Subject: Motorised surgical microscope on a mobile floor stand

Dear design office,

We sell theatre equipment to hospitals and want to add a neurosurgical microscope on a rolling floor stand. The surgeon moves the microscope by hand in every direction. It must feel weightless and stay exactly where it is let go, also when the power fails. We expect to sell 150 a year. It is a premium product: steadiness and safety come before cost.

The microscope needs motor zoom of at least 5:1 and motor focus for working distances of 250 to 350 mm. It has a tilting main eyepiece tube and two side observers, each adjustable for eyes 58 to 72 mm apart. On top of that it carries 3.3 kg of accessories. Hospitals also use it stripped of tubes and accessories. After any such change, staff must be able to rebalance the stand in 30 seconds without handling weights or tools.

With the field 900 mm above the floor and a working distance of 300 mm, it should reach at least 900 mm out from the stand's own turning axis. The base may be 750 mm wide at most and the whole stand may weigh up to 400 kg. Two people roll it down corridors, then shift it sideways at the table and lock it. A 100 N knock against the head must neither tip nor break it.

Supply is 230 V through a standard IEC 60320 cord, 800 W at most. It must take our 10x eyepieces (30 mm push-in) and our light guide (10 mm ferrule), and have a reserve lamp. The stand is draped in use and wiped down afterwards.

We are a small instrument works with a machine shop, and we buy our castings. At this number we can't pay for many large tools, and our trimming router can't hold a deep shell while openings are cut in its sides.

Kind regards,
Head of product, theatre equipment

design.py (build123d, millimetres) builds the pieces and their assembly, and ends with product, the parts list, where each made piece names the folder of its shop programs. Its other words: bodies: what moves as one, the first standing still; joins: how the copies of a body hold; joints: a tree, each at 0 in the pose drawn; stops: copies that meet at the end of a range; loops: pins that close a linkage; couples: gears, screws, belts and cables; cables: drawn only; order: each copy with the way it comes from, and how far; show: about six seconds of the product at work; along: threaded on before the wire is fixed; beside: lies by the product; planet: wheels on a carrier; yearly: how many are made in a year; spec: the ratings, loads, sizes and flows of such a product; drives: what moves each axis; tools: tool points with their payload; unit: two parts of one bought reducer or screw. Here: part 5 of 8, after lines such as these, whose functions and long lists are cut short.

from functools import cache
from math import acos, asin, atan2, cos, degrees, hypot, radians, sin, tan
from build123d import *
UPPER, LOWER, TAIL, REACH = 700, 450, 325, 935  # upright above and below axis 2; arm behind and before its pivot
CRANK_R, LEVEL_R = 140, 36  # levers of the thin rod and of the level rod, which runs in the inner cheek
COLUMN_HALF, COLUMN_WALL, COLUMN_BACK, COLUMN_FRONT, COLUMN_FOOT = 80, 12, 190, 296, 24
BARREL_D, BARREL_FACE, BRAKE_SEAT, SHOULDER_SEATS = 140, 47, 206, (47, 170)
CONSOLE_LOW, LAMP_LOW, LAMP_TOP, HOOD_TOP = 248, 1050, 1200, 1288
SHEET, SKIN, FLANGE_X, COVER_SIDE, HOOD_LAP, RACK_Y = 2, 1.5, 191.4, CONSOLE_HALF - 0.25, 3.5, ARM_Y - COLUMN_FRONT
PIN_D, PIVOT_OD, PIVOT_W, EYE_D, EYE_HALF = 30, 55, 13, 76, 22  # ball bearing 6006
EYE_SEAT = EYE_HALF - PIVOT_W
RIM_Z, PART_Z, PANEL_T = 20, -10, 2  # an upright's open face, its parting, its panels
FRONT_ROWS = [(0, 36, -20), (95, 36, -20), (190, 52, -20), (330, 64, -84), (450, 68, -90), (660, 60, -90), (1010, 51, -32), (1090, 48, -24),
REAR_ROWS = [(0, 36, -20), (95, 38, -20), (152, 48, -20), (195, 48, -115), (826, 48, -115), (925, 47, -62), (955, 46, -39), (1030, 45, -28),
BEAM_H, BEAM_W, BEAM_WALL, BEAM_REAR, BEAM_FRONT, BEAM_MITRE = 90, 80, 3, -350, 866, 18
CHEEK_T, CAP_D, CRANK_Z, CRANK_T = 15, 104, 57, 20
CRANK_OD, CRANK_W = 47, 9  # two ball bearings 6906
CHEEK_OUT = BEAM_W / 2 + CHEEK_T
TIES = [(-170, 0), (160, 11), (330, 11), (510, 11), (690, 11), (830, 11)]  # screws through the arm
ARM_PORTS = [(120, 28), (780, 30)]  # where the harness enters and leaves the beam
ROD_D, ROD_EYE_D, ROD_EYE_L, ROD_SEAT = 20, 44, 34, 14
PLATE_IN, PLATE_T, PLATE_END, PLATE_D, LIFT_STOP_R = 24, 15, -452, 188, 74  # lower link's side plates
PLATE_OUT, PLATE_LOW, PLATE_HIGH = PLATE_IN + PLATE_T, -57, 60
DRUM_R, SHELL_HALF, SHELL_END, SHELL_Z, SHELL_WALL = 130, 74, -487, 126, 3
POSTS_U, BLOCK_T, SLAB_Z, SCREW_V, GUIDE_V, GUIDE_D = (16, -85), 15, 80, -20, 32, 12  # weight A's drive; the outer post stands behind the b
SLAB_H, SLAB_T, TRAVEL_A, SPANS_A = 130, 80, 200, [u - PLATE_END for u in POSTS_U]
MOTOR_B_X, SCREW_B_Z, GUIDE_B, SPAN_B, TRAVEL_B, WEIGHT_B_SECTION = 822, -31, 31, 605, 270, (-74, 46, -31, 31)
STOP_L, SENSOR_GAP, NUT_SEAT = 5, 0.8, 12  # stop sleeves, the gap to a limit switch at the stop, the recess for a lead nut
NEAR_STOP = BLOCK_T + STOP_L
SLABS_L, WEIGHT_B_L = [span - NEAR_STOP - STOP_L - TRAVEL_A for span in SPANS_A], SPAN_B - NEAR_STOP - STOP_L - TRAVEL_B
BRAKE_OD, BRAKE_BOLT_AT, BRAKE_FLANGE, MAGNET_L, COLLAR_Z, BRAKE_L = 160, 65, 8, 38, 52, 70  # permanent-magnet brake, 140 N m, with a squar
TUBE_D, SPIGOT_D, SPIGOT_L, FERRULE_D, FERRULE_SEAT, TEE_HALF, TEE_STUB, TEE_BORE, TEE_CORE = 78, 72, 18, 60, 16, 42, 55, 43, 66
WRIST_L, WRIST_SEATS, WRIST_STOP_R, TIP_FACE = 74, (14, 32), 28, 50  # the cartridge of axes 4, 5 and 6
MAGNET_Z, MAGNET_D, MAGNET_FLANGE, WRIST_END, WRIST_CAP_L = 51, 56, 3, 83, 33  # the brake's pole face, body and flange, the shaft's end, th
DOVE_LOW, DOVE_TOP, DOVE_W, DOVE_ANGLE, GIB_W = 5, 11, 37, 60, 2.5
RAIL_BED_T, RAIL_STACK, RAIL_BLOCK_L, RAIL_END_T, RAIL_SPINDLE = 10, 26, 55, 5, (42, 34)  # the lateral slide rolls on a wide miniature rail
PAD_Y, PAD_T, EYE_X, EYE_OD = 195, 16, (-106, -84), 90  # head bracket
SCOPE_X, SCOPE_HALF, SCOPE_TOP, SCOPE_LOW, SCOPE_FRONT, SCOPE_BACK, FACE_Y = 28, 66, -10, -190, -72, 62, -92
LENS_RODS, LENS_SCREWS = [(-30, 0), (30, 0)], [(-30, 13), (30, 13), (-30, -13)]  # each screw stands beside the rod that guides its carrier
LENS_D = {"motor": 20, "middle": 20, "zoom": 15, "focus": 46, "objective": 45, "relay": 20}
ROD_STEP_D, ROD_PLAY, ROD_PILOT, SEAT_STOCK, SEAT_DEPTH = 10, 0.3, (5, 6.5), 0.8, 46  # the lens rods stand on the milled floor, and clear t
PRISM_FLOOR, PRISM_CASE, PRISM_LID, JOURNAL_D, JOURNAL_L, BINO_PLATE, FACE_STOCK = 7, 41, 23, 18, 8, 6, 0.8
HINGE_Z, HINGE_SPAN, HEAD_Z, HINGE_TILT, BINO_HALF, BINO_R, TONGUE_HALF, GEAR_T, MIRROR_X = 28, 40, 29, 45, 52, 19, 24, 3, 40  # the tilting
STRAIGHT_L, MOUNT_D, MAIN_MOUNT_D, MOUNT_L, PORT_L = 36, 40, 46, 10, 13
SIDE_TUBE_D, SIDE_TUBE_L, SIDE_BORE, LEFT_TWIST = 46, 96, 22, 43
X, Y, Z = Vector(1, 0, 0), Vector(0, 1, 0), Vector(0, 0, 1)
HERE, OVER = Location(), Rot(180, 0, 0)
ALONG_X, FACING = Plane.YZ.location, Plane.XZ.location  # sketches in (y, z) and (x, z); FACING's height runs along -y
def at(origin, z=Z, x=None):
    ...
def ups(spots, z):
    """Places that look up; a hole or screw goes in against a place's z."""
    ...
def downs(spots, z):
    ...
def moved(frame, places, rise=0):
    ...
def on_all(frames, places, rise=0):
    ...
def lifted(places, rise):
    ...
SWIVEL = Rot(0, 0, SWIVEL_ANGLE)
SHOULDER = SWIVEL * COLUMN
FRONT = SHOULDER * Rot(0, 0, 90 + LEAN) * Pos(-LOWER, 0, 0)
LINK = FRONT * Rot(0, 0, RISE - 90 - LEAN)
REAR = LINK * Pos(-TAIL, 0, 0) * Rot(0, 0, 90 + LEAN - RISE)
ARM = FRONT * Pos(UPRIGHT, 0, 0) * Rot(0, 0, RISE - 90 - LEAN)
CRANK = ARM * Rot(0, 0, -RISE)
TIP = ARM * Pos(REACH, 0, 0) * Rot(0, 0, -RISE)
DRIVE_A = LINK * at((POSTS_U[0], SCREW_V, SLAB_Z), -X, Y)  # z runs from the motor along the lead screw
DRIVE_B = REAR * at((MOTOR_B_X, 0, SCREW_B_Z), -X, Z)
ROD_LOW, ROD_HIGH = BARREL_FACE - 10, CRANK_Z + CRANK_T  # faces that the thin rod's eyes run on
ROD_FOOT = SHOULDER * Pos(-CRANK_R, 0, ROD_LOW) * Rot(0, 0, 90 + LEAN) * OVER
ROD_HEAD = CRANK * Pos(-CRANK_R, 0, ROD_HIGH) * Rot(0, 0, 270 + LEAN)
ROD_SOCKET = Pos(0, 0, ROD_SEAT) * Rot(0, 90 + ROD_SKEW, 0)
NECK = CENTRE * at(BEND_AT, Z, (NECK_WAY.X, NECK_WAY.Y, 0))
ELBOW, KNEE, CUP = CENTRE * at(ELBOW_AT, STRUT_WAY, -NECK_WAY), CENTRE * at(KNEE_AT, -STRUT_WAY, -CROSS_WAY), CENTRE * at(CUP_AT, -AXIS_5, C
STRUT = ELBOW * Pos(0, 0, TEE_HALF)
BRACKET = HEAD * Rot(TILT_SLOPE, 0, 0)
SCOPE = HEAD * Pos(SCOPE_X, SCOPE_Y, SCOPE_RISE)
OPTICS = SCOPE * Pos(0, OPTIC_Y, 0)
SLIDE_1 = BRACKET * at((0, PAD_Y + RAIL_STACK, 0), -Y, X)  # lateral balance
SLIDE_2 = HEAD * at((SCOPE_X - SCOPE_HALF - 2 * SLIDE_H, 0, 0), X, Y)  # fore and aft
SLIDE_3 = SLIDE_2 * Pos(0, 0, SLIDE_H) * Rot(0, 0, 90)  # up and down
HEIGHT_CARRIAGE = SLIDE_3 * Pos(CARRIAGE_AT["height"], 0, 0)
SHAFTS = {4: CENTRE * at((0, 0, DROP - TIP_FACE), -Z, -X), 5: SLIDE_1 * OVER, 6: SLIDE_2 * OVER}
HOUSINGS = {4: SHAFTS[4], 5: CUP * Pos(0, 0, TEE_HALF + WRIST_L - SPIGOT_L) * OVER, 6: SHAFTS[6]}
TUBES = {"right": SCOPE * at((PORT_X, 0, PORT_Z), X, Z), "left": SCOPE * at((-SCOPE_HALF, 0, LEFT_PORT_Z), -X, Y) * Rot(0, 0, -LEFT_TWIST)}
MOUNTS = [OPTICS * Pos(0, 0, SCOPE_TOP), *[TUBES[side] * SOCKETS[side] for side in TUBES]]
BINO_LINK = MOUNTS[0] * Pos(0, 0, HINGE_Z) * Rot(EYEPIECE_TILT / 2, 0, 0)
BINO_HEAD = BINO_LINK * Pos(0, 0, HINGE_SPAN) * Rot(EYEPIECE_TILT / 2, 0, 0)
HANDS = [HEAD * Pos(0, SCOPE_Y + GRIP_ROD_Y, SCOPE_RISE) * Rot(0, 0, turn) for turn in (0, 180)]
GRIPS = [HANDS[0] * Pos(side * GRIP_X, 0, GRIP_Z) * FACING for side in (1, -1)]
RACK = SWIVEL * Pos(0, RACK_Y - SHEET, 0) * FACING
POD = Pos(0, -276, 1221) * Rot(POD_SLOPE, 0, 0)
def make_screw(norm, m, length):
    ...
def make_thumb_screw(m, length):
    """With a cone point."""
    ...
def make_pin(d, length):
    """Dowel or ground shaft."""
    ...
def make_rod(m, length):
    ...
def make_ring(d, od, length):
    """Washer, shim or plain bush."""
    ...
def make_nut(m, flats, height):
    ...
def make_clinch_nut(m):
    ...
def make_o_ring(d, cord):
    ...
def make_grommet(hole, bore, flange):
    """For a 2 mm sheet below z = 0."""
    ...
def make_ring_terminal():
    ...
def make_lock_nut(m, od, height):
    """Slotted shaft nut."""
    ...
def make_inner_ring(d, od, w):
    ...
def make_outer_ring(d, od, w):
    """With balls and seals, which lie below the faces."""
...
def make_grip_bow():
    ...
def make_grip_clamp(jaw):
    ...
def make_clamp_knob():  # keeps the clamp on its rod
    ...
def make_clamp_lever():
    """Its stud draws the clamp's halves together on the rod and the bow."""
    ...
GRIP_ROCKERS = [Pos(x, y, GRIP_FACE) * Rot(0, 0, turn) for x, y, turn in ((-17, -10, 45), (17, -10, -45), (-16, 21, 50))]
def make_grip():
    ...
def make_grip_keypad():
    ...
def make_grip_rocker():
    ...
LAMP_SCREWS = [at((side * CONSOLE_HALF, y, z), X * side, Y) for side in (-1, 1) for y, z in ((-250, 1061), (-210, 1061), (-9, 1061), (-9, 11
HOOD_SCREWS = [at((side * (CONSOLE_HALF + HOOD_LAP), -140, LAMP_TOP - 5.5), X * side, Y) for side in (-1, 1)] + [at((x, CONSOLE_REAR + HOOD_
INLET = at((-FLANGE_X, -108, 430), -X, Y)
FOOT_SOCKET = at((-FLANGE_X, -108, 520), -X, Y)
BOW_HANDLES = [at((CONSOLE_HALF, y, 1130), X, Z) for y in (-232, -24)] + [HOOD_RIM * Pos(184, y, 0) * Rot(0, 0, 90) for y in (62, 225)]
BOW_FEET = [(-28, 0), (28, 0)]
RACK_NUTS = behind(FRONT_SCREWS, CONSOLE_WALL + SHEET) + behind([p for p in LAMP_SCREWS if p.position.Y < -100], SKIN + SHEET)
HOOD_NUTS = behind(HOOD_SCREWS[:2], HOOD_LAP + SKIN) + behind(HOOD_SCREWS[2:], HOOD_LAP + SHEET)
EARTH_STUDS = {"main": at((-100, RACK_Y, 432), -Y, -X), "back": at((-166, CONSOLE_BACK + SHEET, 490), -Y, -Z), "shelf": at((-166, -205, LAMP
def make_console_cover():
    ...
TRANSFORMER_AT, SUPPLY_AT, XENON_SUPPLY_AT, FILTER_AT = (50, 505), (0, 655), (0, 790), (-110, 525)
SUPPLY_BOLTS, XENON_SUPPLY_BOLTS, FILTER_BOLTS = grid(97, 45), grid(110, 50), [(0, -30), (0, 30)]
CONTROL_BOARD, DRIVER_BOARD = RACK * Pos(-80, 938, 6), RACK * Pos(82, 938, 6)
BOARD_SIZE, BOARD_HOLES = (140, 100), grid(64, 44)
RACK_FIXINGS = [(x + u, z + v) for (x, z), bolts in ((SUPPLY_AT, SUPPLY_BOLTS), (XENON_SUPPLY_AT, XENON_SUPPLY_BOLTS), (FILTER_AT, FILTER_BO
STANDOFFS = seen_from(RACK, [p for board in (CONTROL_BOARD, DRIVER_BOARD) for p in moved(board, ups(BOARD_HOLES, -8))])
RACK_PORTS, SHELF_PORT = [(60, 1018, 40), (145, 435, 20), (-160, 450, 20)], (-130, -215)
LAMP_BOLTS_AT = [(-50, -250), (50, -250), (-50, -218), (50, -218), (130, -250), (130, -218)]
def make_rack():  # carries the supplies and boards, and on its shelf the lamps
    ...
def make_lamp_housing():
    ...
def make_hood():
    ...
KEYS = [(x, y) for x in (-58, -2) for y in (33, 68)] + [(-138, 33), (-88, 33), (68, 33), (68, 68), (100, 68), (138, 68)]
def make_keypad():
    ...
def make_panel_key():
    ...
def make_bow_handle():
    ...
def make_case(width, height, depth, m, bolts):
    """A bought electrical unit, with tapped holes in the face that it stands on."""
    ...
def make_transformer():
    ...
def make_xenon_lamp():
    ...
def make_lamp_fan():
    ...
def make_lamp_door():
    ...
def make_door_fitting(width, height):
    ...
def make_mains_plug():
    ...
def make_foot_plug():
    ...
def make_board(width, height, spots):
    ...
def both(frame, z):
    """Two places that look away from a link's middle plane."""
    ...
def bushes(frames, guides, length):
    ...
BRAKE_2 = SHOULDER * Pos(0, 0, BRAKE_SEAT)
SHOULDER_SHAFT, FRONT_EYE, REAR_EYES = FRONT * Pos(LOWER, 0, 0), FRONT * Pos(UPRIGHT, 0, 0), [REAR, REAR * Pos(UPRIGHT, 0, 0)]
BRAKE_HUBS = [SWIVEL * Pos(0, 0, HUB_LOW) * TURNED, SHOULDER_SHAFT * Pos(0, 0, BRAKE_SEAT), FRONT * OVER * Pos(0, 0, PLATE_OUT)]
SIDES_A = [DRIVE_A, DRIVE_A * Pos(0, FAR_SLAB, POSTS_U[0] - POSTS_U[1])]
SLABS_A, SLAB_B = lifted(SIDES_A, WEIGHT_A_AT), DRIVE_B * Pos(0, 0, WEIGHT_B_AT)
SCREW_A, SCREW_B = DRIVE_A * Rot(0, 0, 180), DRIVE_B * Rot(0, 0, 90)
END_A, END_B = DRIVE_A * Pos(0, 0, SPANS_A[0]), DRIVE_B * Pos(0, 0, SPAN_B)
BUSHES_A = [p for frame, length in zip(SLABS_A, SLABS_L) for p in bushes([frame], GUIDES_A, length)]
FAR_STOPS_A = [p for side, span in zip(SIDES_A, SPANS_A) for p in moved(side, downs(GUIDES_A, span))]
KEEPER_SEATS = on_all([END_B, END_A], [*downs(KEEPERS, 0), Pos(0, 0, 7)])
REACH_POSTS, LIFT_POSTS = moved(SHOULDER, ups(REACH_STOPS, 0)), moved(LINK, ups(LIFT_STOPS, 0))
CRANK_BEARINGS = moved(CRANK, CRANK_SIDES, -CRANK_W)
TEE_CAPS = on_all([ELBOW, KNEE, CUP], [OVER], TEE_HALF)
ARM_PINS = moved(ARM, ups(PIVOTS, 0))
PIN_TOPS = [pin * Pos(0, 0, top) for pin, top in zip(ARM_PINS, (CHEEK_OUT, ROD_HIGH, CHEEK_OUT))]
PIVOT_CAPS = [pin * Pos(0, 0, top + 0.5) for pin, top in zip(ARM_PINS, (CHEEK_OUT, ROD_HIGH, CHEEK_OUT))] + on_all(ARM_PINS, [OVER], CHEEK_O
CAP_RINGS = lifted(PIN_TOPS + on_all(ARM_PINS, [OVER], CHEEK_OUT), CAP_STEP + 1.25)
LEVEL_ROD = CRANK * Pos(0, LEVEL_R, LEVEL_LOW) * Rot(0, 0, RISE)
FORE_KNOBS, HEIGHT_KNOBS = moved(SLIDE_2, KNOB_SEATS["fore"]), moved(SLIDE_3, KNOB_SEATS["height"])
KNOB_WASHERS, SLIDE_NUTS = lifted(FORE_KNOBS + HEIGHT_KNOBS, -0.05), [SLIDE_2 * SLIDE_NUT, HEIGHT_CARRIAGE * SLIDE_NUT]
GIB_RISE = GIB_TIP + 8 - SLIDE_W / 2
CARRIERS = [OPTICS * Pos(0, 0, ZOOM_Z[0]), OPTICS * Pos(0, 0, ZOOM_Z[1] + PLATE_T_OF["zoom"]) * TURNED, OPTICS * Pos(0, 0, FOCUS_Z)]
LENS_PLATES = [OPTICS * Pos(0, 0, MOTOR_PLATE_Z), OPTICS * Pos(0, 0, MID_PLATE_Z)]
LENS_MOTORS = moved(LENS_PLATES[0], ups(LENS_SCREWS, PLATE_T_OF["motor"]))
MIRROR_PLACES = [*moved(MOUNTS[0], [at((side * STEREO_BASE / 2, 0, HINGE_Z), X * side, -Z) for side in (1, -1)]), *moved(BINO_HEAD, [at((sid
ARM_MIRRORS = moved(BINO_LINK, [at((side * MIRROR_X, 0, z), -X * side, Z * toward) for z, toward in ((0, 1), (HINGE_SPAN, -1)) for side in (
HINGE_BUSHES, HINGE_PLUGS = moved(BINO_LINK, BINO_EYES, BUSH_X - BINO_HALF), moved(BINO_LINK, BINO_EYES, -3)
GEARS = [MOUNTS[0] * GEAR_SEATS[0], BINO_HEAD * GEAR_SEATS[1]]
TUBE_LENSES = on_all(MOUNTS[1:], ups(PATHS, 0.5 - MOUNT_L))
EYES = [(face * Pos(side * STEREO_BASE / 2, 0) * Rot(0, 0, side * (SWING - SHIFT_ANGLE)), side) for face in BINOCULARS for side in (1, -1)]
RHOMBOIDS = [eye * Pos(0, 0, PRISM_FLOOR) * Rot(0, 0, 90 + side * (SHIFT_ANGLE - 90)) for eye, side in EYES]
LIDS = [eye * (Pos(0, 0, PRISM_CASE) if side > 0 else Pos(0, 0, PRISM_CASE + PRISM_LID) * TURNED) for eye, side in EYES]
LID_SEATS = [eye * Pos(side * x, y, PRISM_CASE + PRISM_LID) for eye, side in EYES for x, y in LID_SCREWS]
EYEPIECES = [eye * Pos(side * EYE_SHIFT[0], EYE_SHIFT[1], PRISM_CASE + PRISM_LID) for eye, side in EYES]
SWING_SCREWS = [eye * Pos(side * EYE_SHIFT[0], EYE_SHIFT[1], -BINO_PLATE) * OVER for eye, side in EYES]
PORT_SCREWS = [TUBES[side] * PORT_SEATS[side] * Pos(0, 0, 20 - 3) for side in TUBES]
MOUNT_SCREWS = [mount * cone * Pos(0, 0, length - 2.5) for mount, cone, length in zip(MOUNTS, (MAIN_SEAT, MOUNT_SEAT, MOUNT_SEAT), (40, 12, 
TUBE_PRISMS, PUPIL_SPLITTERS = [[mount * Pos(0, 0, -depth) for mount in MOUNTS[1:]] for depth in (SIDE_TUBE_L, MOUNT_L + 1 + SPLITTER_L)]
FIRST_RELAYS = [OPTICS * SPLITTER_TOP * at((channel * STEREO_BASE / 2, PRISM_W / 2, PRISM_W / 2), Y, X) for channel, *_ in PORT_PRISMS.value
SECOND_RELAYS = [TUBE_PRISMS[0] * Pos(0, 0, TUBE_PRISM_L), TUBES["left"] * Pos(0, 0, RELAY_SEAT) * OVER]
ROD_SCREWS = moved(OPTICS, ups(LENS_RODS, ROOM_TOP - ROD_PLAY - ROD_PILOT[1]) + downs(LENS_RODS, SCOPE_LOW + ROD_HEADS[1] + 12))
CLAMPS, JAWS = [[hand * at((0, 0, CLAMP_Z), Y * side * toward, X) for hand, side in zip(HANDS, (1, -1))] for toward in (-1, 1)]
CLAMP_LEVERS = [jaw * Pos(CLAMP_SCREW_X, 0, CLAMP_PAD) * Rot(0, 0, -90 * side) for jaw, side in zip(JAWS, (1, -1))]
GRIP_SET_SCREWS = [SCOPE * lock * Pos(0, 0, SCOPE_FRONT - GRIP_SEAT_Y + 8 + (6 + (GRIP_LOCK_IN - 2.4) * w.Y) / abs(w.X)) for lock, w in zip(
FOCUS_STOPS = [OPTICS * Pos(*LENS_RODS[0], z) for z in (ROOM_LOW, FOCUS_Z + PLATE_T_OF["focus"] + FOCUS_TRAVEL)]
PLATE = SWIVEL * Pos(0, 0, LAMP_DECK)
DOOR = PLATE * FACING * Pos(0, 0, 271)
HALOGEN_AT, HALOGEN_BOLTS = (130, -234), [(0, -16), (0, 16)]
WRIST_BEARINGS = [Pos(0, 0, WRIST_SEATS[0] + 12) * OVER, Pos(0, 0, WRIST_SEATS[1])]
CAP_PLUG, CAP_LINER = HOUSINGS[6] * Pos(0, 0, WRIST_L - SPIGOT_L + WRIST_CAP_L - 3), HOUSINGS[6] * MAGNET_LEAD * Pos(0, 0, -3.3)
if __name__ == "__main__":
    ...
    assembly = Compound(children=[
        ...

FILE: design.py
        *[p * make_outer_ring(PIN_D, PIVOT_OD, PIVOT_W) for p in both(FRONT_EYE, EYE_SEAT)[:1]],  # Pivot bearing outer ring
        FRONT_EYE * OVER * Pos(0, 0, -EYE_SEAT) * make_spacer(),  # Pivot spacer-1
        *[p * make_inner_ring(PIN_D, PIVOT_OD, PIVOT_W) for p in both(FRONT_EYE, EYE_SEAT)[1:]],  # Pivot bearing inner ring
        *[p * make_outer_ring(PIN_D, PIVOT_OD, PIVOT_W) for p in both(FRONT_EYE, EYE_SEAT)[1:]],  # Pivot bearing outer ring
        *[p * make_ring(18, 22.06, 12) for p in moved(FRONT, [HOSE_PORT, BRAKE_PORT], -10)],  # Cable liner
        FRONT * make_panel("front"),  # Front panel-1
        FRONT * make_panel("foot"),  # Foot end panel-1
        *[p * make_screw("ISO7380", 4, 10) for p in moved(FRONT, ups(PANEL_SCREWS["front"] + PANEL_SCREWS["foot"], RIM_Z + PANEL_T))],  # Panel screw
        SHOULDER_SHAFT * make_shoulder_shaft(),  # Shoulder shaft-1
        *[p * make_screw("ISO10642", 8, 25) for p in moved(SHOULDER_SHAFT, ups(SHAFT_BOLTS, 36))],  # Shoulder screw
        FRONT * GUIDE_PORT * Pos(0, 0, -10) * make_ring(18, 22.06, 12),  # Light guide liner-1
        SHOULDER_SHAFT * OVER * Pos(0, 0, -FRONT_ROWS[4][2]) * make_boss_cap(),  # Boss cap-1
        FRONT * OVER * make_brake_pin(),  # Brake pin-1
        FRONT * at((24, 0, 0), -X, Z) * make_pin(8, 60),  # Cross pin-1
        *[p * make_ring(PIN_D + 0.1, 37, 2) for p in both(FRONT, EYE_HALF)],  # Thrust washer
        LINK * make_link_plate(1),  # Inner link plate-1
        both(LINK, PLATE_IN)[0] * make_inner_ring(PIN_D, PIVOT_OD, PIVOT_W),  # Pivot bearing inner ring-3

        both(LINK, PLATE_IN)[0] * make_outer_ring(PIN_D, PIVOT_OD, PIVOT_W),  # Pivot bearing outer ring-3
        SIDES_A[0] * make_rod_post(),  # Rod post-1
        DRIVE_A * make_weight_motor(),  # Weight motor-1
        SCREW_A * make_motor_shaft(),  # Weight motor shaft-1
        *[p * make_screw("ISO4762", 3, 20) for p in moved(DRIVE_A, ups(MOTOR_BOLTS, BLOCK_T))],  # Weight motor screw
        DRIVE_A * Pos(*SENSOR_A, NEAR_STOP - SENSOR_GAP) * make_limit_sensor(),  # Limit switch-1
        DRIVE_A * Pos(*SENSOR_A, BLOCK_T) * make_nut(8, 13, 4),  # Limit switch nut-1
        *[p * make_screw("ISO10642", 6, 25) for p in moved(LINK, downs(POST_BOLTS[1], PLATE_IN))],  # Rod post screw
        LINK * Pos(*SHELL_POST, 0) * make_shell_post(),  # Shell post-1
        *[p * make_screw("ISO10642", 5, 25) for p in moved(LINK, downs([SHELL_POST], PLATE_IN))],  # Shell post screw
        *[p * make_stop_post() for p in LIFT_POSTS],  # Lift stop
        *[p * make_ring(15.6, LIFT_BUFFER_D, 40) for p in lifted(LIFT_POSTS, -20)],  # Lift buffer
        *[p * make_screw("ISO10642", 6, 25) for p in moved(LINK, ups(LIFT_STOPS, PLATE_OUT))],  # Lift stop screw
        LINK * make_fixed_weight("middle"),  # Middle weight-1
        LINK * make_fixed_weight("tail"),  # Tail weight-1
        *[p * make_screw("ISO10642", 8, 30) for p in moved(LINK, ups(FIXED_BOLTS, PLATE_OUT))],  # Fixed weight screw
        LINK * make_link_plate(-1),  # Outer link plate-1
        both(LINK, PLATE_IN)[1] * make_inner_ring(PIN_D, PIVOT_OD, PIVOT_W),  # Pivot bearing inner ring-4
        both(LINK, PLATE_IN)[1] * make_outer_ring(PIN_D, PIVOT_OD, PIVOT_W),  # Pivot bearing outer ring-4
        SIDES_A[1] * make_rod_post(),  # Rod post-2
        *[p * make_screw("ISO10642", 6, 25) for p in moved(LINK, ups(POST_BOLTS[-1], -PLATE_IN))],  # Rod post screw
        LINK * Pos(*SHELL_POST, 0) * OVER * make_shell_post(),  # Shell post-2
        *[p * make_screw("ISO10642", 5, 25) for p in moved(LINK, ups([SHELL_POST], -PLATE_IN))],  # Shell post screw
        *[p * make_screw("ISO10642", 8, 30) for p in moved(LINK, downs(FIXED_BOLTS, -PLATE_OUT))],  # Fixed weight screw
        *[p * make_screw("ISO10642", 6, 25) for p in moved(LINK, downs(LIFT_STOPS, -PLATE_OUT))],  # Lift stop screw
        FRONT * OVER * key_seat(BRAKE_PIN_KEY) * make_key(),  # Key-2
        LINK * BRAKE_3 * make_brake_body(),  # Lift brake-1
        BRAKE_HUBS[2] * make_brake_rotor(),  # Lift brake rotor-1
        *[p * make_screw("ISO4762", 8, 20) for p in moved(LINK * BRAKE_3, ups(BRAKE_BOLTS, BRAKE_FLANGE))],  # Lift brake screw
        REAR * make_rear_upright(),  # Rear upright-1
        *[p * make_inner_ring(PIN_D, PIVOT_OD, PIVOT_W) for p in lifted(REAR_EYES, EYE_SEAT)],  # Pivot bearing inner ring
        *[p * make_outer_ring(PIN_D, PIVOT_OD, PIVOT_W) for p in lifted(REAR_EYES, EYE_SEAT)],  # Pivot bearing outer ring
        *[p * make_spacer() for p in on_all(REAR_EYES, [OVER], -EYE_SEAT)],  # Pivot spacer
        *[p * make_inner_ring(PIN_D, PIVOT_OD, PIVOT_W) for p in on_all(REAR_EYES, [OVER], EYE_SEAT)],  # Pivot bearing inner ring
        *[p * make_outer_ring(PIN_D, PIVOT_OD, PIVOT_W) for p in on_all(REAR_EYES, [OVER], EYE_SEAT)],  # Pivot bearing outer ring
        REAR * DRIVE_PORT * Pos(0, 0, -18) * make_ring(18, 22.06, 12),  # Cable liner-3
        DRIVE_B * make_drive_block(True),  # Motor block-1
        DRIVE_B * make_weight_motor(),  # Weight motor-2
        SCREW_B * make_motor_shaft(),  # Weight motor shaft-2
        *[p * make_screw("ISO4762", 3, 20) for p in moved(DRIVE_B, ups(MOTOR_BOLTS, BLOCK_T))],  # Weight motor screw
        DRIVE_B * Pos(*SENSOR_B, NEAR_STOP - SENSOR_GAP) * make_limit_sensor(),  # Limit switch-2
        DRIVE_B * Pos(*SENSOR_B, BLOCK_T) * make_nut(8, 13, 4),  # Limit switch nut-2
        *[p * make_pin(GUIDE_D, SPAN_B + 4) for p in moved(DRIVE_B, ups(GUIDES_B, 5.5))],  # Guide rod B
        *[p * make_ring(GUIDE_D - 0.06, 20, STOP_L) for p in moved(DRIVE_B, ups(GUIDES_B, BLOCK_T))],  # Stop sleeve
        SLAB_B * make_weight_b(),  # Weight B-1
        *[p * make_ring(GUIDE_D + 0.05, 16, 20) for p in bushes([SLAB_B], GUIDES_B, WEIGHT_B_L)],  # Guide bush
        SCREW_B * make_lead_screw(SPAN_B),  # Lead screw B-1
        SLAB_B * Pos(0, 0, NUT_SEAT) * make_lead_nut(),  # Lead nut B-1
        *[p * make_screw("ISO4762", 4, 16) for p in moved(SLAB_B, downs(NUT_BOLTS, NUT_SEAT - 8))],  # Lead nut screw
        SCREW_B * SHAFT_LOCK * make_screw("ISO4026", 4, 5),  # Coupling screw-1
        *[p * make_ring(GUIDE_D - 0.06, 20, STOP_L) for p in moved(END_B, downs(GUIDES_B, 0))],  # Stop sleeve
        END_B * make_drive_block(False),  # End block-1
        END_B * make_inner_ring(8, 22, 7),  # Screw bearing inner ring-1
        END_B * make_outer_ring(8, 22, 7),  # Screw bearing outer ring-1
        END_B * Pos(*SENSOR_B, SENSOR_GAP - STOP_L) * OVER * make_limit_sensor(),  # Limit switch-3
        END_B * Pos(*SENSOR_B, 0) * OVER * make_nut(8, 13, 4),  # Limit switch nut-3
        *[p * make_screw("ISO7380", 5, 16) for p in moved(REAR, downs(BLOCK_SCREWS, REAR_ROWS[3][2]))],  # Drive block screw
        REAR * make_panel("rear"),  # Rear panel-1
        REAR * make_panel("weight"),  # Weight panel-1
        *[p * make_screw("ISO7380", 4, 10) for p in moved(REAR, ups(PANEL_SCREWS["rear"] + PANEL_SCREWS["weight"], RIM_Z + PANEL_T))],  # Panel screw
        *[p * make_ring(PIN_D + 0.1, 37, 2) for p in both(REAR, EYE_HALF)],  # Thrust washer
        LINK * Pos(-TAIL, 0, 0) * make_link_pin(),  # Link pin-1
        *[p * make_screw("ISO4026", 6, 16) for p in moved(LINK, PIN_LOCKS, -9)],  # Link pin screw
        SIDES_A[0] * Pos(*GUIDES_A[0], 5.5) * make_pin(GUIDE_D, SPANS_A[0] + 4),  # Guide rod A-1
        SIDES_A[1] * Pos(*GUIDES_A[0], 5.5) * make_pin(GUIDE_D, SPANS_A[1] + 4),  # Short guide rod-1
        *[p * make_ring(GUIDE_D - 0.06, 20, STOP_L) for p in on_all(SIDES_A, ups(GUIDES_A, BLOCK_T))],  # Stop sleeve
        SLABS_A[0] * make_weight_a(0),  # Weight A-1
        SLABS_A[1] * make_weight_a(1),  # Short weight A-1
        *[p * make_ring(GUIDE_D + 0.05, 16, 20) for p in BUSHES_A],  # Guide bush
        SLABS_A[0] * STRAP * make_weight_strap(),  # Weight strap-1
        *[p * make_screw("ISO10642", 6, 16) for p in moved(SLABS_A[0] * STRAP, ups(STRAP_BOLTS, STRAP_T))],  # Strap screw
        SCREW_A * make_lead_screw(SPANS_A[0]),  # Lead screw A-1
        SLABS_A[0] * Pos(0, 0, NUT_SEAT) * make_lead_nut(),  # Lead nut A-1
        *[p * make_screw("ISO4762", 4, 16) for p in moved(SLABS_A[0], downs(NUT_BOLTS, NUT_SEAT - 8))],  # Lead nut screw
        SCREW_A * SHAFT_LOCK * make_screw("ISO4026", 4, 5),  # Coupling screw-2
        *[p * make_ring(GUIDE_D - 0.06, 20, STOP_L) for p in FAR_STOPS_A],  # Stop sleeve
        END_A * make_end_plate(),  # End plate-1
        END_A * make_inner_ring(8, 22, 7),  # Screw bearing inner ring-2
        END_A * make_outer_ring(8, 22, 7),  # Screw bearing outer ring-2
        END_A * Pos(*SENSOR_A, SENSOR_GAP - STOP_L) * OVER * make_limit_sensor(),  # Limit switch-4
        END_A * Pos(*SENSOR_A, 0) * OVER * make_nut(8, 13, 4),  # Limit switch nut-4
        *[p * make_ring(4.3, 12, 1) for p in KEEPER_SEATS],  # Keeper washer
        *[p * make_screw("ISO7380", 4, 8) for p in lifted(KEEPER_SEATS, 1)],  # Keeper screw
        *[p * make_screw("ISO10642", 8, 35) for p in moved(LINK, END_BOLTS)],  # End plate screw
        LINK * make_link_shell(1),  # Inner link shell-1
        *[p * make_screw("ISO7380", 5, 12) for p in moved(LINK, ups(SHELL_SCREWS, SHELL_Z))],  # Shell screw
        SHOULDER * Pos(0, 0, SHOULDER_SEATS[1] + 16) * make_lock_nut(50, 70, 11),  # Shoulder nut-1
        SHOULDER_SHAFT * key_seat(SHAFT_KEY) * make_key(),  # Key-3
        BRAKE_2 * make_brake_body(),  # Flanged brake-2
        BRAKE_HUBS[1] * make_brake_rotor(),  # Flanged brake rotor-2
        *[hub * HUB_SCREW * make_screw("ISO4762", 8, 30) for hub in BRAKE_HUBS],  # Hub screw
        *[p * make_screw("ISO4762", 8, 20) for p in moved(BRAKE_2, ups(BRAKE_BOLTS, BRAKE_FLANGE))],  # Flanged brake screw
        ARM * make_beam(),  # Beam-1
        *[p * make_spacer() for p in both(ARM_PINS[0], EYE_HALF) + both(ARM_PINS[1], EYE_HALF)],  # Pivot spacer
        TIP * make_tip_housing(),  # Tip housing-1
        *[p * make_inner_ring(PIN_D, PIVOT_OD, PIVOT_W) for p in both(TIP, EYE_SEAT)[:1]],  # Pivot bearing inner ring
        *[p * make_outer_ring(PIN_D, PIVOT_OD, PIVOT_W) for p in both(TIP, EYE_SEAT)[:1]],  # Pivot bearing outer ring
        TIP * OVER * Pos(0, 0, -EYE_SEAT) * make_spacer(),  # Pivot spacer-8
        *[p * make_inner_ring(PIN_D, PIVOT_OD, PIVOT_W) for p in both(TIP, EYE_SEAT)[1:]],  # Pivot bearing inner ring
        *[p * make_outer_ring(PIN_D, PIVOT_OD, PIVOT_W) for p in both(TIP, EYE_SEAT)[1:]],  # Pivot bearing outer ring
        TIP * Pos(0, LEVEL_R, LEVEL_LOW + LEVEL_T - 30) * make_pin(10, 30),  # Level pin-1
        *[p * make_spacer() for p in both(ARM_PINS[2], EYE_HALF)],  # Pivot spacer
        *[p * make_tie_sleeve() for p in moved(ARM, ups(TIES, -BEAM_W / 2))],  # Tie sleeve
        LEVEL_ROD * make_level_rod(),  # Level rod-1
        *[p * make_ring(LEVEL_PIN_D + 0.01, 14, LEVEL_T) for p in moved(LEVEL_ROD, ups([(0, 0), (REACH, 0)], 0))],  # Level needle bearing
        ARM * make_cheek(1),  # Inner cheek-1
        ARM * Pos(*SLOPE_STOP, CRANK_Z + SLOPE_POCKET - 33) * make_pin(SLOPE_PIN_D, 32),  # Slope stop pin-1
        ARM * Pos(*SLOPE_STOP, CRANK_Z) * make_ring(SLOPE_PIN_D - 0.3, SLOPE_BUFFER_D, SLOPE_POCKET - 1),  # Slope buffer-1
        ARM * make_cheek(-1),  # Outer cheek-1
        *[p * make_ring(18, 22.06, 12) for p in moved(ARM, downs(ARM_PORTS, 12 - CHEEK_OUT))],  # Cable liner
        *[p * make_screw("ISO4762", 5, 100) for p in moved(ARM, downs(TIES, 3 - CHEEK_OUT))],  # Tie screw
        *[p * make_arm_pin(CHEEK_OUT) for p in ARM_PINS[::2]],  # Arm pin
        ARM_PINS[1] * make_arm_pin(ROD_HIGH),  # Main pin-1
        ARM * Pos(0, 0, CHEEK_OUT) * make_ring(PIN_D + 0.1, 37, 2),  # Thrust washer-5
        CRANK * make_crank(),  # Crank-1
        *[p * make_inner_ring(PIN_D, CRANK_OD, CRANK_W) for p in CRANK_BEARINGS],  # Crank bearing inner ring
        *[p * make_outer_ring(PIN_D, CRANK_OD, CRANK_W) for p in CRANK_BEARINGS],  # Crank bearing outer ring
        CRANK * Pos(0, 0, CRANK_Z + CRANK_W) * make_ring(PIN_D + 0.1, 37, 2),  # Thrust washer-6
        CRANK * Pos(0, LEVEL_R, LEVEL_LOW) * make_pin(10, 30),  # Level pin-2
        *[p * make_pin_washer() for p in PIN_TOPS],  # Pin washer
        *[p * make_screw("ISO10642", 8, 20) for p in lifted(PIN_TOPS, 8)],  # Pin screw
        ROD_FOOT * ROD_SOCKET * Pos(0, 0, 15.2) * make_thin_rod(),  # Thin rod-1
        *[p * make_rod_eye() for p in [ROD_FOOT, ROD_HEAD]],  # Rod eye
        *[p * make_ring(11.98, 16, 24) for p in lifted([ROD_FOOT, ROD_HEAD], 0.4)],  # Rod bush
        *[p * make_shoulder_screw(12, 25, 10, 15, 18, 9) for p in [ROD_FOOT, ROD_HEAD]],  # Rod screw
        SHOULDER * Pos(-CRANK_R, 0, BARREL_FACE) * make_nut(10, 16, 5),  # Rod screw nut-1
        ROD_FOOT * Pos(0, 0, ROD_EYE_L) * make_rod_cap(),  # Rod cap-1
        ROD_FOOT * Pos(0, 0, ROD_EYE_L - 4.25) * make_o_ring(21.5, 1.5),  # Rod cap ring-1
        ROD_HEAD * Pos(0, 0, ROD_EYE_L) * make_rod_cap(),  # Rod cap-2
        ROD_HEAD * Pos(0, 0, ROD_EYE_L - 4.25) * make_o_ring(21.5, 1.5),  # Rod cap ring-2
        *[p * make_o_ring(38, 2.5) for p in CAP_RINGS],  # Cap ring
        *[p * make_pivot_cap() for p in PIVOT_CAPS],  # Pivot cap
        SHAFTS[4] * make_wrist_shaft(),  # Wrist shaft-1
        SHAFTS[4] * Pos(WRIST_STOP_R, 0, 1) * make_pin(5, 12),  # Wrist pin-1
        *[p * make_screw("ISO10642", 5, 20) for p in moved(SHAFTS[4], ups(TIP_BOLTS, 9))],  # Tip screw
        HOUSINGS[4] * make_wrist_housing(),  # Wrist housing-1
        *[p * make_pin(4, 16) for p in moved(HOUSINGS[4], downs(wrist_stops(4), WRIST_SEATS[0] + 11.5))],  # Wrist stop pin
        *[p * make_inner_ring(25, 47, 12) for p in moved(HOUSINGS[4], WRIST_BEARINGS)],  # Wrist bearing inner ring
        *[p * make_outer_ring(25, 47, 12) for p in moved(HOUSINGS[4], WRIST_BEARINGS)],  # Wrist bearing outer ring
        SHAFTS[4] * make_wrist_armature(),  # Wrist armature-1
        HOUSINGS[4] * make_wrist_brake(),  # Wrist brake-1
        SHAFTS[4] * Pos(0, 0, WRIST_SEATS[0] + 12) * make_ring(25.1, 31, 6),  # Wrist spacer-1
        SHAFTS[4] * Pos(0, 0, WRIST_L) * make_tab_washer(),  # Tab washer-1
        SHAFTS[4] * Pos(0, 0, WRIST_L + 1) * make_lock_nut(20, 32, 6),  # Wrist nut-1
        NECK * make_neck(),  # Neck-1
        FERRULES[0] * make_ferrule(),  # Ferrule-1
        ELBOW * make_tee(),  # Tee-1
        STRUT * make_strut(),  # Strut-1
        KNEE * make_tee(),  # Tee-2
        FERRULES[1] * make_ferrule(),  # Ferrule-2
        CUP * make_tee(),  # Tee-3
        *[p * make_pin(6, 12) for p in on_all(FERRULES, FERRULE_PINS, -12.3)],  # Ferrule pin
        *[p * make_screw("ISO7380", 4, 8) for p in on_all([ELBOW, KNEE], TEE_SCREWS)],  # Strut screw
        *[p * make_tee_cap() for p in TEE_CAPS],  # Tee cap
        *[p * make_o_ring(62.5, 2) for p in lifted(TEE_CAPS, -5)],  # Tee cap ring
        NECK * NECK_PORT * Pos(0, 0, -11) * make_ring(18, 22.06, 12),  # Cable liner-6
        KNEE * TEE_PORT * Pos(0, 0, -8) * make_ring(17, 20.04, 9),  # Tee grommet-1
        *[p * make_pin(20.04, 7) for p in on_all([ELBOW, CUP], [TEE_PORT], -7)],  # Tee plug
        *[p * make_screw("ISO7380", 4, 10) for p in moved(HOUSINGS[4], SPIGOT_SCREWS)],  # Spigot screw
        *[p * make_screw("ISO4026", 5, 8) for p in moved(HOUSINGS[4], HOUSING_SCREWS)],  # Blanking screw
        SHAFTS[5] * make_wrist_shaft(),  # Wrist shaft-2
        SHAFTS[5] * Pos(WRIST_STOP_R, 0, 1) * make_pin(5, 12),  # Wrist pin-2
        HOUSINGS[5] * make_wrist_housing(),  # Wrist housing-2
        *[p * make_pin(4, 16) for p in moved(HOUSINGS[5], downs(wrist_stops(5), WRIST_SEATS[0] + 11.5))],  # Wrist stop pin
        *[p * make_inner_ring(25, 47, 12) for p in moved(HOUSINGS[5], WRIST_BEARINGS)],  # Wrist bearing inner ring
        *[p * make_outer_ring(25, 47, 12) for p in moved(HOUSINGS[5], WRIST_BEARINGS)],  # Wrist bearing outer ring
        SHAFTS[5] * make_wrist_armature(),  # Wrist armature-2
        HOUSINGS[5] * make_wrist_brake(),  # Wrist brake-2
        SHAFTS[5] * Pos(0, 0, WRIST_SEATS[0] + 12) * make_ring(25.1, 31, 6),  # Wrist spacer-2
        SHAFTS[5] * Pos(0, 0, WRIST_L) * make_tab_washer(),  # Tab washer-2
        SHAFTS[5] * Pos(0, 0, WRIST_L + 1) * make_lock_nut(20, 32, 6),  # Wrist nut-2
        SLIDE_1 * make_rail_bed(),  # Rail bed-1
        *[p * make_screw("ISO10642", 4, 16) for p in moved(SLIDE_1, ups(BED_BOLTS, RAIL_BED_T))],  # Rail bed screw
        SLIDE_1 * Pos(0, 0, RAIL_BED_T) * make_rail(),  # Balance rail-1
        SLIDE_1 * Pos(0, 0, RAIL_BED_T) * make_rail_block(),  # Balance rail block-1
        *[p * make_screw("ISO4762", 4, 12) for p in moved(SLIDE_1, ups(RAIL_BOLTS, RAIL_BED_T + 5))],  # Rail screw
        BRACKET * make_bracket(),  # Bracket-1
        SLIDE_1 * RAIL_NUT * Pos(0, 0, -RAIL_NUT_L / 2) * make_ring(6, 10, RAIL_NUT_L),  # Lateral spindle nut-1
        *[p * make_screw("ISO4762", 4, 20) for p in moved(SLIDE_1, ups(RAIL_BLOCK_BOLTS, RAIL_STACK + PAD_T))],  # Rail block screw
        *[p * make_rail_end() for p in moved(SLIDE_1, RAIL_ENDS)],  # Rail end plate
        *[p * make_screw("ISO7380", 4, 12) for p in moved(SLIDE_1, RAIL_END_SCREWS)],  # Rail end screw
        SLIDE_1 * RAIL_NUT * Pos(0, 0, 75) * make_rod(6, 150),  # Lateral spindle-1
        *[p * make_balance_knob("lateral") for p in moved(SLIDE_1, RAIL_KNOBS)],  # Lateral balance knob
        *[p * make_ring(8.2, 14, KNOB_WASHER) for p in moved(SLIDE_1, RAIL_KNOBS, -0.05)],  # Lateral knob washer
        SHAFTS[6] * make_wrist_shaft(),  # Wrist shaft-3
        SHAFTS[6] * Pos(WRIST_STOP_R, 0, 1) * make_pin(5, 12),  # Wrist pin-3
        HOUSINGS[6] * make_wrist_housing(),  # Wrist housing-3
        *[p * make_pin(4, 16) for p in moved(HOUSINGS[6], downs(wrist_stops(6), WRIST_SEATS[0] + 11.5))],  # Wrist stop pin
        *[p * make_inner_ring(25, 47, 12) for p in moved(HOUSINGS[6], WRIST_BEARINGS)],  # Wrist bearing inner ring
        *[p * make_outer_ring(25, 47, 12) for p in moved(HOUSINGS[6], WRIST_BEARINGS)],  # Wrist bearing outer ring
        SHAFTS[6] * make_wrist_armature(),  # Wrist armature-3
        HOUSINGS[6] * make_wrist_brake(),  # Wrist brake-3
        *[p * make_screw("ISO10642", 3, 10) for p in on_all(HOUSINGS.values(), ups(MAGNET_BOLTS, WRIST_L + MAGNET_FLANGE))],  # Wrist brake screw
        SHAFTS[6] * Pos(0, 0, WRIST_SEATS[0] + 12) * make_ring(25.1, 31, 6),  # Wrist spacer-3
        SHAFTS[6] * Pos(0, 0, WRIST_L) * make_tab_washer(),  # Tab washer-3
        SHAFTS[6] * Pos(0, 0, WRIST_L + 1) * make_lock_nut(20, 32, 6),  # Wrist nut-3
        SLIDE_2 * make_slide_bed("fore"),  # Slide bed-1
        SLIDE_2 * make_slide_carriage(),  # Slide carriage-1
        SLIDE_2 * make_gib("fore"),  # Gib-1
        SLIDE_3 * make_slide_bed("height"),  # Long slide bed-1
        *[p * make_screw("ISO10642", 4, 10) for p in on_all([SLIDE_2, SLIDE_3], ups(BED_BOLTS, DOVE_LOW))],  # Slide bed screw
        *[p * make_slide_end() for p in moved(SLIDE_2, SLIDE_ENDS["fore"])],  # Slide end plate
        *[p * make_screw("ISO7380", 3, 8) for p in moved(SLIDE_2, END_SCREWS["fore"])],  # Slide end screw
        *[p * make_screw("ISO4026", 3, 8) for p in moved(SLIDE_2, GIB_SCREWS["fore"], GIB_RISE)],  # Gib screw
        FORE_KNOBS[0] * Pos(0, 0, 8.5) * make_rod(5, 100),  # Balance spindle-1
        *[p * make_balance_knob("short") for p in FORE_KNOBS],  # Balance knob
        *[p * make_screw("ISO10642", 5, 12) for p in moved(BRACKET, EYE_SCREWS)],  # Eye screw
        HOUSINGS[6] * Pos(0, 0, WRIST_L - SPIGOT_L) * make_wrist_cap(),  # Wrist cap-1
        CAP_LINER * make_ring(4.5, 8.1, 4),  # Wrist cap liner-1
        CAP_PLUG * make_pin(10.5, 3.5),  # Wrist cap plug-1
        *[p * make_screw("ISO7380", 4, 10) for p in moved(HOUSINGS[6], SPIGOT_SCREWS)],  # Spigot screw
        *[p * make_screw("ISO7380", 4, 10) for p in moved(HOUSINGS[5], SPIGOT_SCREWS)],  # Spigot screw
        *[p * make_screw("ISO4026", 5, 8) for p in moved(HOUSINGS[5], HOUSING_SCREWS)],  # Blanking screw
        SCOPE * make_scope_body(),  # Microscope body-1
        HEIGHT_CARRIAGE * make_slide_carriage(),  # Slide carriage-2
        *[p * make_screw("ISO10642", 4, 20) for p in moved(HEIGHT_CARRIAGE, downs(CARRIAGE_BOLTS, DOVE_LOW))],  # Carriage screw
        SCOPE * HARNESS_PORT * Pos(0, 0, -8) * make_ring(18, 22.06, 12),  # Cable liner-7
        SCOPE * HEAD_BOARD * make_board(*HEAD_BOARD_SIZE, tuple(HEAD_BOARD_HOLES)),  # Head board-1
        *[p * make_screw("ISO4762", 3, 6) for p in moved(SCOPE * HEAD_BOARD, ups(HEAD_BOARD_HOLES, 1.6))],  # Head board screw
        SCOPE * HATCH * make_board_hatch(),  # Board hatch-1
        *[p * make_screw("ISO7380", 3, 8) for p in moved(SCOPE * HATCH, downs(HATCH_BOLTS, 0))],  # Hatch screw
        SCOPE * LAMP_SEAT * make_illuminator(),  # Illuminator-1
        *[p * make_screw("ISO7380", 4, 12) for p in moved(SCOPE * LAMP_SEAT, downs(LAMP_BOLTS, -6))],  # Illuminator screw
        *[p * make_lens_rod() for p in moved(OPTICS, ups(LENS_RODS, 0))],  # Lens rod
        CARRIERS[2] * make_lens_plate("focus"),  # Focus carrier-1
        CARRIERS[2] * Pos(0, 0, LENS_LEDGE) * make_lens(LENS_D["focus"] - 0.04, 9),  # Focus lens-1
        *[p * make_ring(7.91, 12, 6) for p in FOCUS_STOPS],  # Focus stop
        LENS_PLATES[1] * make_lens_plate("middle"),  # Middle plate-1
        *[p * make_lens(LENS_D["middle"] - 0.04, 5) for p in moved(LENS_PLATES[1], ups(PATHS, LENS_LEDGE))],  # Zoom entry lens
        CARRIERS[1] * make_lens_plate("zoom"),  # Zoom carrier-1
        *[p * make_lens(LENS_D["zoom"] - 0.04, 5, hollow=True) for p in moved(CARRIERS[1], ups(PATHS, LENS_LEDGE))],  # Lower zoom lens
        CARRIERS[0] * make_lens_plate("zoom"),  # Zoom carrier-2
        *[p * make_lens(LENS_D["zoom"] - 0.04, 5, hollow=True) for p in moved(CARRIERS[0], ups(PATHS, LENS_LEDGE))],  # Upper zoom lens
        LENS_PLATES[0] * make_lens_plate("motor"),  # Motor plate-1
        *[p * make_lens(LENS_D["motor"] - 0.04, 5) for p in moved(LENS_PLATES[0], ups(PATHS, LENS_LEDGE))],  # Zoom exit lens
        OPTICS * SPLITTER_TOP * make_beam_splitter(),  # Beam splitter-1
        FIRST_RELAYS[0] * make_lens_cell(LENS_D["relay"]),  # Right port lens-1
        FIRST_RELAYS[1] * make_lens_cell(LENS_D["relay"]),  # Left port lens-1
        OPTICS * SPLITTER_TOP * make_port_prism("right"),  # Right port prism-1
        OPTICS * SPLITTER_TOP * make_port_prism("left"),  # Left port prism-1
        *[p * make_lens_motor() for p in LENS_MOTORS],  # Lens motor
        *[p * make_lens_screw() for p in LENS_MOTORS],  # Lens screw

        *[p * make_shoulder_screw(ROD_PILOT[0], 12, 4, 8, 9, 4) for p in ROD_SCREWS],  # Lens rod screw
        OPTICS * Pos(0, 0, SCOPE_LOW) * make_objective_cell(),  # Objective cell-1
        OPTICS * Pos(0, 0, SCOPE_LOW - 3) * make_lens(LENS_D["objective"], 9, hollow=True),  # Objective lens-1
        *[p * make_knob_sensor() for p in moved(SCOPE, KNOBS)],  # Knob encoder
        *[p * make_knob_shaft() for p in moved(SCOPE, KNOBS)],  # Knob encoder shaft
        *[p * make_scope_knob(20, 14) for p in moved(SCOPE, KNOBS[:3])],  # Small knob
        SCOPE * KNOBS[3] * make_scope_knob(26, 30),  # Focus knob-1
        SLIDE_3 * make_gib("height"),  # Long gib-1
        *[p * make_slide_end() for p in moved(SLIDE_3, SLIDE_ENDS["height"])],  # Slide end plate
        *[p * make_screw("ISO7380", 3, 8) for p in moved(SLIDE_3, END_SCREWS["height"])],  # Slide end screw
        *[p * make_screw("ISO4026", 3, 8) for p in moved(SLIDE_3, GIB_SCREWS["height"], GIB_RISE)],  # Gib screw
        HEIGHT_KNOBS[0] * Pos(0, 0, 8) * make_rod(5, 125),  # Long balance spindle-1
        HEIGHT_KNOBS[0] * make_balance_knob("long"),  # Long balance knob-1
        HEIGHT_KNOBS[1] * make_balance_knob("collar"),  # Balance collar-1
        *[p * make_ring(7.2, 9.5, KNOB_WASHER) for p in KNOB_WASHERS],  # Knob washer
        *[p * make_ring(5, SLIDE_NUT_D, SLIDE_NUT_L) for p in SLIDE_NUTS],  # Slide spindle nut
        TUBES["right"] * make_side_tube("right"),  # Right side tube-1
        TUBE_PRISMS[0] * make_round_prism(SIDE_BORE - 0.06, TUBE_PRISM_L),  # Right tube prism-1
        TUBES["left"] * make_side_tube("left"),  # Left side tube-1
        TUBE_PRISMS[1] * make_round_prism(SIDE_BORE - 0.06, TUBE_PRISM_L),  # Left tube prism-1
        SECOND_RELAYS[0] * make_lens_cell(SIDE_BORE - 0.06),  # Right relay lens-1
        SECOND_RELAYS[1] * make_lens_cell(SIDE_BORE - 0.06),  # Left relay lens-1
        *[p * make_pin(SPLITTER_D - 0.06, SPLITTER_L) for p in PUPIL_SPLITTERS],  # Pupil splitter
        *[p * make_thumb_screw(6, 20) for p in PORT_SCREWS],  # Port screw
        MOUNTS[0] * make_bino_base(),  # Binocular base-1
        BINO_HEAD * make_bino_head(),  # Binocular head-1
        *[p * make_lens(LENS_D["relay"] - 0.04, 5) for p in moved(MOUNTS[0], downs(PATHS, 5.5 - MOUNT_L))],  # Main tube objective
        *[p * make_rod_mirror(11.96, 10) for p in MIRROR_PLACES],  # Inner mirror
        *[p * make_tilt_gear() for p in GEARS],  # Tilt gear
        *[p * make_screw("ISO10642", 3, 8) for p in on_all(GEARS, ups(GEAR_BOLTS, GEAR_T))],  # Tilt gear screw
        BINO_LINK * make_bino_body(),  # Binocular body-1
        *[p * make_lens(14.96, 5) for p in moved(BINO_LINK, ups(ARM_PATHS, TUBE_LENS_Z))],  # Main tube lens
        *[p * make_pin(15.05, 3) for p in moved(BINO_LINK, ups(ARM_PATHS, HINGE_SPAN + BINO_R - 4.5))],  # Lens plug
        *[p * make_ring(12, 16, BUSH_L) for p in HINGE_BUSHES],  # Hinge bush
        *[p * make_rod_mirror(15.99, 9) for p in ARM_MIRRORS],  # Outer mirror
        *[p * make_pin(16.1, 3) for p in HINGE_PLUGS],  # Hinge plug
        *[p * make_screw("ISO4026", 5, 10) for p in moved(BINO_LINK, FRICTION_SCREWS, 17.97 - BINO_R)],  # Friction screw
        *[p * make_straight_base() for p in MOUNTS[1:]],  # Straight binocular base
        *[p * make_lens(14.96, 5) for p in TUBE_LENSES],  # Tube lens
        *[p * make_prism_housing(1) for p, _ in EYES[::2]],  # Right prism housing
        *[p * make_prism_housing(-1) for p, _ in EYES[1::2]],  # Left prism housing
        *[p * make_rhomboid() for p in RHOMBOIDS],  # Rhomboid prism
        *[p * make_prism_lid() for p in LIDS],  # Prism lid
        *[p * make_screw("ISO10642", 3, 30) for p in LID_SEATS],  # Prism lid screw
        *[p * make_eyepiece() for p in EYEPIECES],  # Eyepiece
        *[p * make_lens(22, 5) for p in lifted(EYEPIECES, 40)],  # Eye lens
        *[p * make_screw("ISO4026", 3, 5) for p in on_all(LIDS, [EYEPIECE_LOCK], 0.98)],  # Eyepiece set screw
        *[p * make_ring(SWING_PIN + 0.2, 9, SWING_WASHER) for p in SWING_SCREWS],  # Friction washer
        *[p * make_shoulder_screw(SWING_PIN, BINO_PLATE + SWING_WASHER, 4, 7, 9, 2.5) for p in lifted(SWING_SCREWS, -BINO_PLATE)],  # Swing screw
        MOUNT_SCREWS[0] * make_thumb_screw(5, 40),  # Mount screw-1
        *[p * make_thumb_screw(5, 12) for p in MOUNT_SCREWS[1:]],  # Socket screw
        HANDS[0] * make_grip_rod("right"),  # Right grip rod-1
        HANDS[1] * make_grip_rod("left"),  # Left grip rod-1
        *[p * make_grip_clamp(False) for p in CLAMPS],  # Grip clamp
        *[p * make_grip_clamp(True) for p in JAWS],  # Grip clamp jaw
        *[p * make_grip_bow() for p in HANDS],  # Grip bow
        *[p * make_clamp_lever() for p in CLAMP_LEVERS],  # Clamp lever
        *[p * make_clamp_knob() for p in on_all(HANDS, [CLAMP_KNOB])],  # Clamp knob
        *[p * make_ring(4.3, 12, 1) for p in on_all(HANDS, [BOW_END])],  # Bow washer
        *[p * make_screw("ISO7380", 4, 8) for p in on_all(HANDS, [BOW_END], 1)],  # Bow screw
        *[p * make_grip() for p in GRIPS],  # Grip
        *[p * make_pin(GRIP_PIN_D, 24) for p in on_all(GRIPS, GRIP_PINS, -25)],  # Grip pin
        *[p * make_grip_keypad() for p in GRIPS],  # Grip keypad
        *[p * make_grip_rocker() for p in on_all(GRIPS, GRIP_ROCKERS)],  # Grip rocker
        *[p * make_screw("ISO4026", 6, 8) for p in GRIP_SET_SCREWS],  # Grip set screw
        SCOPE * make_scope_face(),  # Microscope face-1
        *[p * make_screw("ISO7380", 3, 25) for p in moved(SCOPE * FACING, ups(FACE_SCREWS, -FACE_Y))],  # Face screw
        SWIVEL * make_rack(),  # Rack-1
        *[p * make_ring(3, 4.2, 8) for p in moved(RACK, STANDOFFS) + moved(SCOPE * HATCH, ups(HEAD_BOARD_HOLES, 0))],  # Standoff
        *[p * make_clinch_nut(4) for p in moved(SWIVEL, RACK_NUTS)],  # Clinch nut
        SWIVEL * EARTH_STUDS["main"] * make_pin(4, 12),  # Earth stud-2
        SWIVEL * EARTH_STUDS["main"] * Pos(0, 0, SHEET) * make_ring_terminal(),  # Earth terminal-2
        SWIVEL * EARTH_STUDS["main"] * Pos(0, 0, SHEET + 1.6) * Rot(0, 0, -90) * make_ring_terminal(),  # Earth terminal-3
        SWIVEL * EARTH_STUDS["main"] * Pos(0, 0, SHEET + 3.2) * make_nut(4, 7, 5),  # Earth nut-2
        SWIVEL * EARTH_STUDS["shelf"] * make_pin(4, 12),  # Earth stud-3
        SWIVEL * EARTH_STUDS["shelf"] * Pos(0, 0, SHEET) * make_ring_terminal(),  # Earth terminal-4
        SWIVEL * EARTH_STUDS["shelf"] * Pos(0, 0, SHEET + 1.6) * make_nut(4, 7, 5),  # Earth nut-3
        RACK * Pos(*RACK_PORTS[0][:2], 0) * make_grommet(40, 32, 48),  # Large grommet-1
        *[p * make_grommet(20, 15, 25) for p in [RACK * Pos(x, z, 0) for x, z, _ in RACK_PORTS[1:]]],  # Small grommet
        PLATE * Pos(*SHELF_PORT, 0) * make_grommet(25, 19, 31),  # Shelf grommet-1
        RACK * Pos(*SUPPLY_AT, 0) * make_case(215, 115, 30, 4, tuple(SUPPLY_BOLTS)),  # Power supply-1
        RACK * Pos(*XENON_SUPPLY_AT, 0) * make_case(260, 130, 75, 4, tuple(XENON_SUPPLY_BOLTS)),  # Xenon supply-1
        RACK * Pos(*FILTER_AT, 0) * make_case(50, 80, 35, 4, tuple(FILTER_BOLTS)),  # Mains filter-1
        *[p * make_screw("ISO7380", 4, 8) for p in moved(RACK, downs(RACK_FIXINGS, -SHEET))],  # Unit screw
        RACK * Pos(*TRANSFORMER_AT, 0) * make_transformer(),  # Transformer-1
        RACK * Pos(*TRANSFORMER_AT, -SHEET) * OVER * make_screw("ISO7380", 8, 20),  # Transformer screw-1
        CONTROL_BOARD * make_board(*BOARD_SIZE, tuple(BOARD_HOLES)),  # Control board-1
        DRIVER_BOARD * make_board(*BOARD_SIZE, tuple(BOARD_HOLES)),  # Driver board-1
        *[p * make_screw("ISO4762", 3, 6) for p in moved(RACK, STANDOFFS, 9.6)],  # Board screw
        PLATE * make_xenon_lamp(),  # Xenon lamp-1
        PLATE * make_lamp_fan(),  # Lamp fan-1
        PLATE * make_lamp_door(),  # Lamp door-1
        *[p * make_door_fitting(18, 24) for p in moved(DOOR, ups([(-52, 48), (-52, 110)], 0))],  # Door hinge
        DOOR * Pos(20, 76, 0) * make_door_fitting(46, 24),  # Door latch-1
        PLATE * Pos(*HALOGEN_AT, 0) * make_case(70, 60, 100, 4, tuple(HALOGEN_BOLTS)),  # Halogen lamp-1
        *[p * make_screw("ISO7380", 4, 8) for p in moved(SWIVEL, downs(LAMP_BOLTS_AT, LAMP_LOW))],  # Unit screw
        *[p * make_screw("ISO7380", 5, 12) for p in moved(SHOULDER, ups(RACK_SCREWS, COLUMN_FRONT + SHEET))],  # Rack screw
        SWIVEL * make_lamp_housing(),  # Lamp housing-1
        *[p * make_clinch_nut(3) for p in moved(SWIVEL, HOOD_NUTS[:2])],  # Hood nut
        SWIVEL * EARTH_STUDS["lamp"] * make_pin(4, 12),  # Earth stud-4
        SWIVEL * EARTH_STUDS["lamp"] * Pos(0, 0, SKIN) * make_ring_terminal(),  # Earth terminal-5
        SWIVEL * EARTH_STUDS["lamp"] * Pos(0, 0, SKIN + 1.6) * make_nut(4, 7, 5),  # Earth nut-4
        *[p * make_bow_handle() for p in moved(SWIVEL, BOW_HANDLES[:2])],  # Bow handle
        *[p * make_screw("ISO7380", 3, 8) for p in on_all(moved(SWIVEL, BOW_HANDLES[:2]), downs(BOW_FEET, -SKIN))],  # Bow handle screw
        *[p * make_screw("ISO7380", 4, 6) for p in moved(SWIVEL, LAMP_SCREWS)],  # Lamp housing screw
        SWIVEL * make_hood(),  # Hood-1
        *[p * make_bow_handle() for p in moved(SWIVEL, BOW_HANDLES[2:])],  # Bow handle
        *[p * make_screw("ISO7380", 3, 8) for p in on_all(moved(SWIVEL, BOW_HANDLES[2:]), downs(BOW_FEET, -3))],  # Bow handle screw
        SWIVEL * POD * make_keypad(),  # Keypad-1
        *[p * make_panel_key() for p in moved(SWIVEL * POD, ups(KEYS, 1))],  # Panel key
        *[p * make_screw("ISO7380", 3, 8) for p in moved(SWIVEL, HOOD_SCREWS)],  # Hood screw
        SWIVEL * make_console_cover(),  # Console cover-1
        SWIVEL * INLET * make_mains_plug(),  # Mains plug-1
        SWIVEL * FOOT_SOCKET * make_foot_plug(),  # Foot panel plug-1
